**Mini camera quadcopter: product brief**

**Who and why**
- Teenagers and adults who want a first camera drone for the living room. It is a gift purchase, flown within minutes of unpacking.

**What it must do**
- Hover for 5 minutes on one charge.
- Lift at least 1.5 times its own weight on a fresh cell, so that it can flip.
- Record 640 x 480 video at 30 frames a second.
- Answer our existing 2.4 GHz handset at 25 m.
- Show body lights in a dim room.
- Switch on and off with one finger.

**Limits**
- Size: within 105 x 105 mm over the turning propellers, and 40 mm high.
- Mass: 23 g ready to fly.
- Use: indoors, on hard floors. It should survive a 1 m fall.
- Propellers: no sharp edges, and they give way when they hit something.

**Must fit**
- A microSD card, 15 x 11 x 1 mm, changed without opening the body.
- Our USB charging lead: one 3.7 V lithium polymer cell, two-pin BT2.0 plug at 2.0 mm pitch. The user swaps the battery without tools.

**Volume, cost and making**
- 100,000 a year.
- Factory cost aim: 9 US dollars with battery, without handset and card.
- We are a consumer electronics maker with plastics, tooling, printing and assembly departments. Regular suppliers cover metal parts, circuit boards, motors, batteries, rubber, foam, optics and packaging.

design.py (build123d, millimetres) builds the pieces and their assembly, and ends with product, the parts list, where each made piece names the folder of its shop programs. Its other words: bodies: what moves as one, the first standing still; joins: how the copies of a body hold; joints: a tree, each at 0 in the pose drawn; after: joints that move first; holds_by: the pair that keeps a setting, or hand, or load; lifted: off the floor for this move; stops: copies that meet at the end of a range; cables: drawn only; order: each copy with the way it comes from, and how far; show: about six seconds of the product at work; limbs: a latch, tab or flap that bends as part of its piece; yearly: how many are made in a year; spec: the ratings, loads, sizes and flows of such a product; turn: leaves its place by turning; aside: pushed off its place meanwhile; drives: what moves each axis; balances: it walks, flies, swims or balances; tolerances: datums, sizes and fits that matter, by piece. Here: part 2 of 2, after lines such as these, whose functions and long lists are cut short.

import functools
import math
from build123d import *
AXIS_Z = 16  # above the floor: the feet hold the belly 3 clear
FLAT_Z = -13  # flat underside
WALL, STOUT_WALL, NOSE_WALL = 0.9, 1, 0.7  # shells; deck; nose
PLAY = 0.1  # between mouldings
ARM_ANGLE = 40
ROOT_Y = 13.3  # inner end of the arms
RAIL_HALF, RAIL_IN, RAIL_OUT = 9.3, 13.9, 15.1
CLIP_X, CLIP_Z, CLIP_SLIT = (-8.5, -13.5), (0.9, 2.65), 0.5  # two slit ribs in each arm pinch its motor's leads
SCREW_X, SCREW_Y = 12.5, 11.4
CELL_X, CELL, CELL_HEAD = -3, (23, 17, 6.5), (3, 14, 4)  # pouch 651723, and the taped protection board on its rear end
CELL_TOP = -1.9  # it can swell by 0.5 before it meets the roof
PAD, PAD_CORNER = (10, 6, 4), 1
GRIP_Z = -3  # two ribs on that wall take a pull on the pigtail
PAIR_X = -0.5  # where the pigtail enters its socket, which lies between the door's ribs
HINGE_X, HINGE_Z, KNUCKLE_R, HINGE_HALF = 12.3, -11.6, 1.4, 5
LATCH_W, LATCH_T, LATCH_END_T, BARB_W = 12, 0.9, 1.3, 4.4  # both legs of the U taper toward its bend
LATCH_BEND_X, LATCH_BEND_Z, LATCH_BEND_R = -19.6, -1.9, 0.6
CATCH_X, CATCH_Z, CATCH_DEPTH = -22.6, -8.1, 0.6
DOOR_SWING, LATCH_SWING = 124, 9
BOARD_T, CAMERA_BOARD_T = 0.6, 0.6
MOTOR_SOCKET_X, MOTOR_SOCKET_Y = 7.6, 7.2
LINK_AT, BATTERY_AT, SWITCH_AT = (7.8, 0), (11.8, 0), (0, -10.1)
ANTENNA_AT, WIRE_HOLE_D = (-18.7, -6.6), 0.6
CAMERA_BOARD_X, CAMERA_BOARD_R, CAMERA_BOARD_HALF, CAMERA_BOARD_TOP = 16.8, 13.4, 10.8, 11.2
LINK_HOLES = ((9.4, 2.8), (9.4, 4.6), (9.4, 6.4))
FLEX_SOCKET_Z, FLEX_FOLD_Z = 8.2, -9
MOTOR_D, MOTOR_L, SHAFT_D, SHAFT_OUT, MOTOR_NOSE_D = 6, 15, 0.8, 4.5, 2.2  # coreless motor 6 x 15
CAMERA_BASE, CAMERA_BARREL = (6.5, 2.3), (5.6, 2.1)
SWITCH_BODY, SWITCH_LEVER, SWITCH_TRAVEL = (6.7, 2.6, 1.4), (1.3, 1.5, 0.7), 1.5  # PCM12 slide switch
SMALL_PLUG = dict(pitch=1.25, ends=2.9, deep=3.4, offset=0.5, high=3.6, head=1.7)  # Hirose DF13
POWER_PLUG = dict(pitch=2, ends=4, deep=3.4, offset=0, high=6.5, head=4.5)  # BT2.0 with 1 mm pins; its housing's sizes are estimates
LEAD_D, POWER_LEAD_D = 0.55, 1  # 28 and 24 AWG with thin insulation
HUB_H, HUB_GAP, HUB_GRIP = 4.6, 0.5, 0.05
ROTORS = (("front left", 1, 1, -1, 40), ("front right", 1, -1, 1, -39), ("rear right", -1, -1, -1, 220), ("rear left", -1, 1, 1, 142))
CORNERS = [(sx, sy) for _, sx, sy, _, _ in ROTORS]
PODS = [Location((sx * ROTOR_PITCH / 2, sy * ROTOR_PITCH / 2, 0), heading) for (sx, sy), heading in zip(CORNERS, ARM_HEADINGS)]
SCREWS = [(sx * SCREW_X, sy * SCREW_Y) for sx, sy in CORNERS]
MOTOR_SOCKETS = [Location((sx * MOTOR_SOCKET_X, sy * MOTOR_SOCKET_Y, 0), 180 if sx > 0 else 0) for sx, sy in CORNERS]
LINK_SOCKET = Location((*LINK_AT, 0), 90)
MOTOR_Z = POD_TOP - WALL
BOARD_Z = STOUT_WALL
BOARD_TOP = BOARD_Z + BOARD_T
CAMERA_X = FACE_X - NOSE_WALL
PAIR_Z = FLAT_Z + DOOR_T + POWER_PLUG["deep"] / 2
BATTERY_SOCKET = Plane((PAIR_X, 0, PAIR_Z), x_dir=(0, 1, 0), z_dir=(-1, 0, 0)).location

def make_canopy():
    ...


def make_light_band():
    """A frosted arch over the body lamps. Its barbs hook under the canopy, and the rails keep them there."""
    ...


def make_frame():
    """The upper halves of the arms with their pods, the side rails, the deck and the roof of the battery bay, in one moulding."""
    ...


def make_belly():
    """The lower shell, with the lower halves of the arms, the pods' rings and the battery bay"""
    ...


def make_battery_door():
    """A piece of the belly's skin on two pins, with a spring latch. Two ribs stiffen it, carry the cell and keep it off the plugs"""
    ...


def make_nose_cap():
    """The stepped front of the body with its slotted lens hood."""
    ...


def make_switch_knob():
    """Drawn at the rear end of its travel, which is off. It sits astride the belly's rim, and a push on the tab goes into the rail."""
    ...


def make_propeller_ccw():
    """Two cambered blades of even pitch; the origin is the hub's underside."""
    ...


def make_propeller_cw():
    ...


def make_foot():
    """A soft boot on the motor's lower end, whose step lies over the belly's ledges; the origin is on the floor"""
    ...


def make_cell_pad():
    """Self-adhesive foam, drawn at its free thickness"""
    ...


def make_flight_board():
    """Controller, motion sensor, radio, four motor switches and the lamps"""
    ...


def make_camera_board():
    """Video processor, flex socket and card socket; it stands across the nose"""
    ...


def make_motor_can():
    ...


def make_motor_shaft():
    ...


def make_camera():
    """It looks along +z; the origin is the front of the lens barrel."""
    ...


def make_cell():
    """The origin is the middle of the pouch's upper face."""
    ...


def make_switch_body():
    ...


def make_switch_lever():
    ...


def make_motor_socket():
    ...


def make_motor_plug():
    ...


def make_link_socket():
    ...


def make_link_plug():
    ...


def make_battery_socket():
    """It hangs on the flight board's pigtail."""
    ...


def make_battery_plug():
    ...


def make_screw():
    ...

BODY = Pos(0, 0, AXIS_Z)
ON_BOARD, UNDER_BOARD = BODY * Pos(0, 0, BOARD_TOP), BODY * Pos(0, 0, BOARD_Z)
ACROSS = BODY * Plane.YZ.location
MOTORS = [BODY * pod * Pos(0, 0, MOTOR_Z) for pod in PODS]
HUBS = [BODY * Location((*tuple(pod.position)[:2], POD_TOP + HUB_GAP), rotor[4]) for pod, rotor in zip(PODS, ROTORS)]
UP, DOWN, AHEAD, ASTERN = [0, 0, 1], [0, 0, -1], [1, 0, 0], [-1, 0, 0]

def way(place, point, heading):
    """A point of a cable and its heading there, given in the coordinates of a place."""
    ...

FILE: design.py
def motor_lead(k, pin, colour):
    """From the brush cap through the foot's slot, up into the arm's two clips and over the board into the plug."""
    (sx, sy), pod, rear = CORNERS[k], BODY * PODS[k], MOTOR_Z - MOTOR_L
    x = sx * (MOTOR_SOCKET_X + pin * SMALL_PLUG["pitch"] / 2)
    side, top = -pin * sx * sy, BOARD_TOP + SMALL_PLUG["high"] + SMALL_PLUG["head"]
    clipped = CLIP_Z[1] - PLAY - LEAD_D * (1 - pin / 2)
    inward = (-sx * math.cos(math.radians(ARM_ANGLE)), -sy * math.sin(math.radians(ARM_ANGLE)), 0)
    return {"d": LEAD_D, "finish": colour + " plastic", "through": [
        way(pod, (0, side * MOTOR_D / 5, rear + 0.4), DOWN), way(pod, (-1.8, side * 0.55, rear - 1.5), ASTERN), way(pod, (-3.65, side * 0.4, rear + 0.3), UP),
        way(pod, (-5, side * 0.3, clipped - 1.2), (-1, 0, 1)), *[way(pod, (at, 0, clipped), ASTERN) for at in CLIP_X],
        way(BODY, (x + sx * 2.6, sy * (ROOT_Y + 0.2), BOARD_TOP + 0.5), inward), way(BODY, (x + sx * 0.3, sy * SCREW_Y, BOARD_TOP + 2.6), UP),
        way(BODY, (x, sy * (MOTOR_SOCKET_Y + 3.6), top), UP), way(BODY, (x, sy * (MOTOR_SOCKET_Y + 1.8), top + 1.8), (0, -sy, 0)), way(BODY, (x, sy * MOTOR_SOCKET_Y, top), DOWN),
        way(BODY, (x, sy * MOTOR_SOCKET_Y, top - 0.6), DOWN)]}


def cell_lead(side, colour):
    """From under the protection board forward into the plug, all within the pack's length."""
    x, y, bend = CELL_X - (CELL[0] + CELL_HEAD[0]) / 2, side * POWER_PLUG["pitch"] / 2, 3.1 * POWER_LEAD_D
    mouth = PAIR_X - POWER_PLUG["high"] - POWER_PLUG["head"]
    return {"d": POWER_LEAD_D, "finish": colour + " rubber", "through": [
        way(BODY, (x, y, CELL_TOP - CELL_HEAD[2]), DOWN), way(BODY, (x, y, PAIR_Z + bend), DOWN), way(BODY, (x + bend, y, PAIR_Z), AHEAD), way(BODY, (mouth + 0.6, y, PAIR_Z), AHEAD)]}


def pigtail(side, colour):
    """From the board through its grip and aft beneath the cell. Lifted out, the socket hangs 9 to 16 clear of the belly, where fingers pinch it."""
    x, y, bend, pinched = BATTERY_AT[0], side * POWER_PLUG["pitch"] / 2, 3.1 * POWER_LEAD_D, side * (POWER_LEAD_D - PLAY) / 2
    return {"d": POWER_LEAD_D, "finish": colour + " rubber", "through": [
        way(BODY, (x, y, BOARD_Z + BOARD_T / 2), DOWN), way(BODY, (x, pinched, GRIP_Z / 2), DOWN), way(BODY, (x, pinched, GRIP_Z), DOWN), way(BODY, (x, y, PAIR_Z + bend), DOWN),
        way(BODY, (x - bend, y, PAIR_Z), ASTERN), way(BODY, (PAIR_X - 0.6, y, PAIR_Z), ASTERN)]}


def link_lead(k, colour):
    x, y, top = LINK_AT[0], (k - 1) * SMALL_PLUG["pitch"], BOARD_TOP + SMALL_PLUG["high"] + SMALL_PLUG["head"]
    hole_y, hole_z = LINK_HOLES[k]
    return {"d": LEAD_D, "finish": colour + " plastic", "through": [
        way(BODY, (x, y, top - 0.6), UP), way(BODY, (x, y, top), UP), way(BODY, (x + 1.9, y + 1.1, top + 2 + 0.4 * k), (1, 0.7, 0)),
        way(BODY, (x + 5, y / 2 + 6.2, hole_z / 2 + 4.4), (0.5, 1, -0.9)), way(BODY, (CAMERA_BOARD_X - 0.6, hole_y, hole_z), AHEAD), way(BODY, (CAMERA_BOARD_X + CAMERA_BOARD_T / 2, hole_y, hole_z), AHEAD)]}


if __name__ == "__main__":
    can, shaft, foot, screw = make_motor_can(), make_motor_shaft(), make_foot(), make_screw()
    clockwise, anticlockwise, motor_socket, motor_plug = make_propeller_cw(), make_propeller_ccw(), make_motor_socket(), make_motor_plug()
    assembly = Compound(children=[
        BODY * make_belly(),  # Belly-1
        BODY * make_frame(),  # Frame-1
        BODY * make_canopy(),  # Canopy-1
        BODY * make_light_band(),  # Light band-1
        BODY * make_nose_cap(),  # Nose cap-1
        BODY * make_battery_door(),  # Battery door-1
        BODY * make_switch_knob(),  # Switch knob-1
        *[place * can for place in MOTORS],  # Motor can
        *[place * shaft for place in MOTORS],  # Motor shaft
        *[place * clockwise for place in HUBS[0::2]],  # Propeller CW
        *[place * anticlockwise for place in HUBS[1::2]],  # Propeller CCW
        *[place * foot for place in PODS],  # Foot
        UNDER_BOARD * make_flight_board(),  # Flight board-1
        ON_BOARD * Pos(*SWITCH_AT) * make_switch_body(),  # Switch body-1
        ON_BOARD * Pos(*SWITCH_AT) * make_switch_lever(),  # Switch lever-1
        *[ON_BOARD * place * motor_socket for place in MOTOR_SOCKETS],  # Motor socket
        *[ON_BOARD * place * motor_plug for place in MOTOR_SOCKETS],  # Motor plug
        ON_BOARD * LINK_SOCKET * make_link_socket(),  # Camera socket-1
        ON_BOARD * LINK_SOCKET * make_link_plug(),  # Camera plug-1
        BODY * BATTERY_SOCKET * make_battery_socket(),  # Battery socket-1
        BODY * BATTERY_SOCKET * make_battery_plug(),  # Battery plug-1
        ACROSS * Pos(0, 0, CAMERA_BOARD_X) * make_camera_board(),  # Camera board-1
        ACROSS * Pos(0, 0, CAMERA_X) * make_camera(),  # Camera-1
        BODY * Pos(CELL_X, 0, CELL_TOP) * make_cell(),  # Cell-1
        UNDER_BOARD * Pos(CELL_X, 0, -PAD[2]) * make_cell_pad(),  # Cell pad-1
        *[BODY * Location((*at, -WALL), (180, 0, 0)) * screw for at in SCREWS],  # Shell screw
    ])

MOTOR = "coreless motor 6 x 15, shaft 0.8, 3.7 V, 50000 rpm, 1.6 ohm winding"
SWITCH = "slide switch SPDT PCM12, surface mount, right angle, 1.5 mm travel, 6 V 0.3 A"
PROPELLERS = ["Propeller CW-1", "Propeller CCW-1", "Propeller CW-2", "Propeller CCW-2"]
NUMBERS = range(1, len(ROTORS) + 1)
DOOR_OPEN = {"Battery door-1": [0, 0, -30]}
HINGE = {"at": [HINGE_X, 0, AXIS_Z + HINGE_Z], "axis": [0, -1, 0]}
CAMERA_BACK = CAMERA_X - CAMERA_BARREL[1] - CAMERA_BASE[1]


def copies(name):
    return [f"{name}-{n}" for n in NUMBERS]


def spin(turns):
    return {f"{rotor[0]} rotor": 360 * count for rotor, count in zip(ROTORS, turns)}


product = {
    "name": "Mini camera quadcopter (toy drone)",
    "yearly": 100000,
    "pieces": {
        "Canopy": {"folder": "canopy", "material": "ABS", "finish": "#141416 plastic"},
        "Light band": {"folder": "light_band", "material": "SAN", "finish": "#a9a8ae plastic"},
        "Frame": {"folder": "frame", "material": "ABS", "finish": "#2e2e30 plastic"},
        "Belly": {"folder": "belly", "material": "ABS", "finish": "#202022 plastic"},
        "Nose cap": {"folder": "nose_cap", "material": "PA6", "finish": "#58585b plastic"},
        "Battery door": {"folder": "battery_door", "material": "ABS", "finish": "#202022 plastic"},
        "Switch knob": {"folder": "switch_knob", "material": "ABS", "finish": "#101010 plastic"},
        "Propeller CW": {"folder": "propeller_cw", "material": "PP", "finish": "#2a2a2b plastic"},
        "Propeller CCW": {"folder": "propeller_ccw", "material": "PP", "finish": "#2a2a2b plastic"},
        "Foot": {"folder": "foot", "material": "TPE", "finish": "black rubber"},
        "Cell pad": {"folder": "cell_pad", "material": "foam", "finish": "black foam"},
        "Flight board": {"folder": "flight_board", "material": "FR4", "finish": "black"},
        "Camera board": {"folder": "camera_board", "material": "FR4", "finish": "black"},
        "Motor can": {"bought": MOTOR, "material": "steel, nickel plated", "finish": "nickel", "grams": 1.6},
        "Motor shaft": {"bought": MOTOR, "material": "stainless steel", "finish": "steel", "grams": 0.087},
        "Camera": {"bought": "camera module GC0308, 0.3 MP, 640 x 480 at 30 frames a second, 2.8 V, 20-way flex 25 long", "material": "plastic", "finish": "black plastic", "grams": 0.3},
        "Cell": {"bought": "lithium polymer pouch cell 651723, 3.7 V, 0.15 Ah, 30C, 50C in bursts, with protection board and thermistor, 26 long in all", "material": "foil pouch, lithium polymer", "finish": "silver foil", "grams": 4.1},
        "Switch body": {"bought": SWITCH, "material": "steel and nylon", "finish": "zinc steel", "grams": 0.08},
        "Switch lever": {"bought": SWITCH, "material": "nylon", "finish": "black plastic", "grams": 0.01},
        "Motor socket": {"bought": "header Hirose DF13-2P-1.25DSA, 2 pins, 1.25 mm, 2 A", "material": "tinned brass and nylon", "finish": "white plastic", "grams": 0.05},
        "Motor plug": {"bought": "plug Hirose DF13-2S-1.25C, 2 pins, 1.25 mm, 2 A", "material": "tinned brass and nylon", "finish": "white plastic", "grams": 0.04},
        "Camera socket": {"bought": "header Hirose DF13-3P-1.25DSA, 3 pins, 1.25 mm, 2 A", "material": "tinned brass and nylon", "finish": "white plastic", "grams": 0.07},
        "Camera plug": {"bought": "plug Hirose DF13-3S-1.25C, 3 pins, 1.25 mm, 2 A", "material": "tinned brass and nylon", "finish": "white plastic", "grams": 0.05},
        "Battery socket": {"bought": "cable socket BT2.0, 2 pins, 2.0 mm, 9 A", "material": "tinned brass and nylon", "finish": "white plastic", "grams": 0.12},
        "Battery plug": {"bought": "plug BT2.0, 2 pins, 2.0 mm, 9 A", "material": "tinned brass and nylon", "finish": "white plastic", "grams": 0.1},
        "Shell screw": {"bought": "TAPPING 1.4x7"},
    },
    "bodies": {
        "airframe": ["Belly-1"],
        **{f"{rotor[0]} rotor": [f"Motor shaft-{n}", propeller] for n, rotor, propeller in zip(NUMBERS, ROTORS, PROPELLERS)},
        "slider": ["Switch lever-1", "Switch knob-1"],
        "door": ["Battery door-1"],
    },
    "joins": [
        *[[can, "Frame-1", "press"] for can in copies("Motor can")],
        *[[foot, can, "press"] for foot, can in zip(copies("Foot"), copies("Motor can"))],
        *[[propeller, shaft, "press"] for propeller, shaft in zip(PROPELLERS, copies("Motor shaft"))],
        *[[part, "Flight board-1", "solder"] for part in (*copies("Motor socket"), "Camera socket-1", "Switch body-1")],
        *[[f"{kind} plug-{n}", f"{kind} socket-{n}", "press"] for kind, n in (*[("Motor", n) for n in NUMBERS], ("Camera", 1), ("Battery", 1))],  # held by their contacts' springs
        ["Light band-1", "Canopy-1", "snap"],
        ["Frame-1", "Belly-1", "snap"],  # a hook at each pod; the screws clamp the middle
        ["Camera-1", "Nose cap-1", "glue"],
        ["Cell pad-1", "Flight board-1", "glue"],  # self-adhesive
    ],
    "joints": [
        *[{"name": f"{rotor[0]} rotor", "type": "hinge", "on": "airframe", "moves": f"{rotor[0]} rotor", "at": list(place.position), "axis": [0, 0, rotor[3]]} for rotor, place in zip(ROTORS, MOTORS)],
        {"name": "power switch", "type": "slide", "on": "airframe", "moves": "slider", "at": [0, -RAIL_IN, AXIS_Z + BOARD_TOP + SWITCH_BODY[2] / 2], "axis": AHEAD, "range": [0, SWITCH_TRAVEL]},
        {"name": "battery door", "type": "hinge", "on": "airframe", "moves": "door", **HINGE, "range": [0, DOOR_SWING],
         "after": {"latch": LATCH_SWING}, "holds_by": ["Battery door-1", "Belly-1"], "lifted": True},
    ],
    "limbs": [{"name": "latch", "of": "Battery door-1", "box": [[CATCH_X - 1, -LATCH_W, FLAT_Z - 1], [LATCH_BEND_X - 0.2, LATCH_W, LATCH_BEND_Z]],
               "at": [LATCH_BEND_X - LATCH_BEND_R - LATCH_T / 2, 0, AXIS_Z + LATCH_BEND_Z], "axis": [0, -1, 0], "range": [0, LATCH_SWING]}],
    "stops": [
        *[{"joint": "power switch", "at": at, "between": ["Switch lever-1", "Switch body-1"]} for at in (0, SWITCH_TRAVEL)],
        *[{"joint": "battery door", "at": at, "between": ["Battery door-1", "Belly-1"]} for at in (0, DOOR_SWING)],
    ],
    # The speed is the free one. With its propeller a motor turns 27000 rpm on a fresh cell and lifts about 12 g; hovering takes 21000 rpm and 0.00035 N m.
    "drives": [{"joint": f"{rotor[0]} rotor", "by": [f"Motor can-{n}", f"Motor shaft-{n}"], "rated": 0.00058, "peak": 0.0014, "speed": 300000} for n, rotor in zip(NUMBERS, ROTORS)],
    "balances": True,
    # The hubs' core pins are ground to size, so that the bore always stays under the shaft.
    "tolerances": {name: {"features": [{"at": [(SHAFT_D - HUB_GRIP) / 2, 0, HUB_H / 3], "size": [-0.03, 0.03]}]} for name in ("Propeller CW", "Propeller CCW")},
    # VBAT, 3.7 V, 4.2 A at full throttle: cell, its leads and plug (9 A), the socket on the pigtail, the flight board's inner planes. It does not pass the switch.
    # VSW, 3.7 V, 0.2 A: from VBAT through the slide switch to both regulators and the two white lamps. Without it the gates are pulled low, and the motors stop.
    # +3V0, 0.05 A: regulator on the flight board, for controller, motion sensor, radio and status lamp. The antenna is a stiff 31 mm wire in the tail.
    # +2V8, 0.15 A: regulator on the camera board, for video processor, card and camera (on its flex). Three leads bring VSW, ground and the trigger.
    # Motors 1 to 4, 1 A each and 2.3 A stalled: from VBAT through a 2 A plug and a lead pair in the arm to low-side MOSFETs Q1 to Q4 (5.7 A), with flyback diodes.
    # The controller reads a shunt under each MOSFET, and stops all motors when one draws over 1.3 A for 0.3 s. The cell bears 7.5 A in bursts; four stalled motors draw 7.3 A.
    "cables": [
        *[motor_lead(k, pin, colour) for k, rotor in enumerate(ROTORS) for pin, colour in zip((1, -1), ("red", "blue") if rotor[3] < 0 else ("white", "black"))],
        *[lead(side, colour) for lead in (cell_lead, pigtail) for side, colour in ((-1, "red"), (1, "black"))],
        *[link_lead(k, colour) for k, colour in enumerate(("red", "black", "yellow"))],
        # The camera's flex folds down and up again, so that it can be plugged in with the cap held 15 ahead of its seat.
        {"d": 0.15, "finish": "orange plastic", "through": [
            way(BODY, (CAMERA_BACK + 0.3, 0, -CAMERA_BASE[0] / 2), DOWN), way(BODY, (CAMERA_BACK + 0.3, 0, FLEX_FOLD_Z), DOWN), way(BODY, (CAMERA_BACK - 0.3, 0, FLEX_FOLD_Z - 0.6), ASTERN),
            way(BODY, (CAMERA_BACK - 0.9, 0, FLEX_FOLD_Z), UP), way(BODY, (CAMERA_BACK - 0.9, 0, 1.5), UP),
            way(BODY, (CAMERA_BOARD_X + CAMERA_BOARD_T + 1, 0, FLEX_SOCKET_Z - 3.8), UP), way(BODY, (CAMERA_BOARD_X + CAMERA_BOARD_T + 1, 0, FLEX_SOCKET_Z - 1), UP)]},
        {"d": LEAD_D, "finish": "white plastic", "through": [
            way(BODY, (*ANTENNA_AT, BOARD_Z + BOARD_T / 2), UP), way(BODY, (-21.5, -5, 5), (-1, 1.3, 0.4)), way(BODY, (-23.4, 0, 5.6), (0, 1, 0)),
            way(BODY, (-20.5, 5.5, 7.2), (0.8, 0.4, 0.7)), way(BODY, (-15.5, 3.5, 12.3), (1, -0.6, 0.5)), way(BODY, (-10, 0, 13.8), (1, -0.6, 0))]},
    ],
    "order": [
        {"put": ["Belly-1"]},
        # The door comes up through its opening hanging down, drops into its pin seats and is swung shut.
        {"put": ["Battery door-1"], "turn": {**HINGE, "angle": 90}, "path": [[0, 0, 1.2], [-8, 0, 0], [0, 0, -10]]},
        {"put": ["Switch knob-1"], "from": UP, "travel": 10},  # astride the rim, at the rear of its notch
        {"group": "flight controller", "steps": [
            {"put": ["Flight board-1"]},
            {"put": ["Switch body-1", "Switch lever-1"], "from": UP, "travel": 10},
            {"put": [*copies("Motor socket"), "Camera socket-1"], "from": UP, "travel": 10},
            {"put": ["Cell pad-1"], "from": DOWN, "travel": 10}]},
        {"group": "chassis", "steps": [
            {"put": ["Frame-1"]},
            *[{"put": [f"Motor can-{n}", f"Motor shaft-{n}"], "from": DOWN, "travel": 25} for n in NUMBERS],
            {"put": copies("Foot"), "from": DOWN, "travel": 15},
            {"put": ["@flight controller"], "from": UP, "travel": 25},
            {"put": copies("Motor plug"), "from": UP, "travel": 15}]},  # with all leads pushed into their clips
        {"put": ["@chassis"], "from": UP, "travel": 30},
        {"put": ["Camera board-1"], "from": UP, "travel": 30},
        {"group": "nose", "steps": [{"put": ["Nose cap-1"]}, {"put": ["Camera-1"], "from": ASTERN, "travel": 10}]},
        {"put": ["@nose"], "path": [[0, 0, 13], [15, 0, 0]]},  # the flex is locked in its socket while the cap is still held ahead
        {"put": ["Camera plug-1"], "from": UP, "travel": 15},
        {"group": "top", "steps": [{"put": ["Canopy-1"]}, {"put": ["Light band-1"], "from": UP, "travel": 15}]},
        {"put": ["@top"], "from": UP, "travel": 25},
        {"put": copies("Shell screw"), "from": DOWN, "travel": 20},
        {"put": PROPELLERS, "from": UP, "travel": 10},
        {"put": ["Cell-1"], "from": DOWN, "travel": 15, "aside": DOOR_OPEN},
        {"group": "battery plugs", "steps": [{"put": ["Battery socket-1"]}, {"put": ["Battery plug-1"], "from": ASTERN, "travel": 8}]},  # joined outside the bay
        {"put": ["@battery plugs"], "from": DOWN, "travel": 15, "aside": DOOR_OPEN},
    ],
    "show": [
        {"move": {"power switch": SWITCH_TRAVEL}, "seconds": 0.6},
        {"light": True, "seconds": 0.4},
        {"move": spin((2, 2, 2, 2)), "seconds": 1.2},  # run up
        {"move": spin((8, 8, 8, 8)), "seconds": 1.6, "steady": True},  # climb
        {"move": spin((11, 11, 13, 13)), "seconds": 1.1, "steady": True},  # pitch forward
        {"move": spin((16, 14, 18, 16)), "seconds": 1.1, "steady": True},  # yaw
    ],
    "spec": {"grams": 23, "volts": 3.7, "watts": 6.5, "run_hours": 0.083},
}
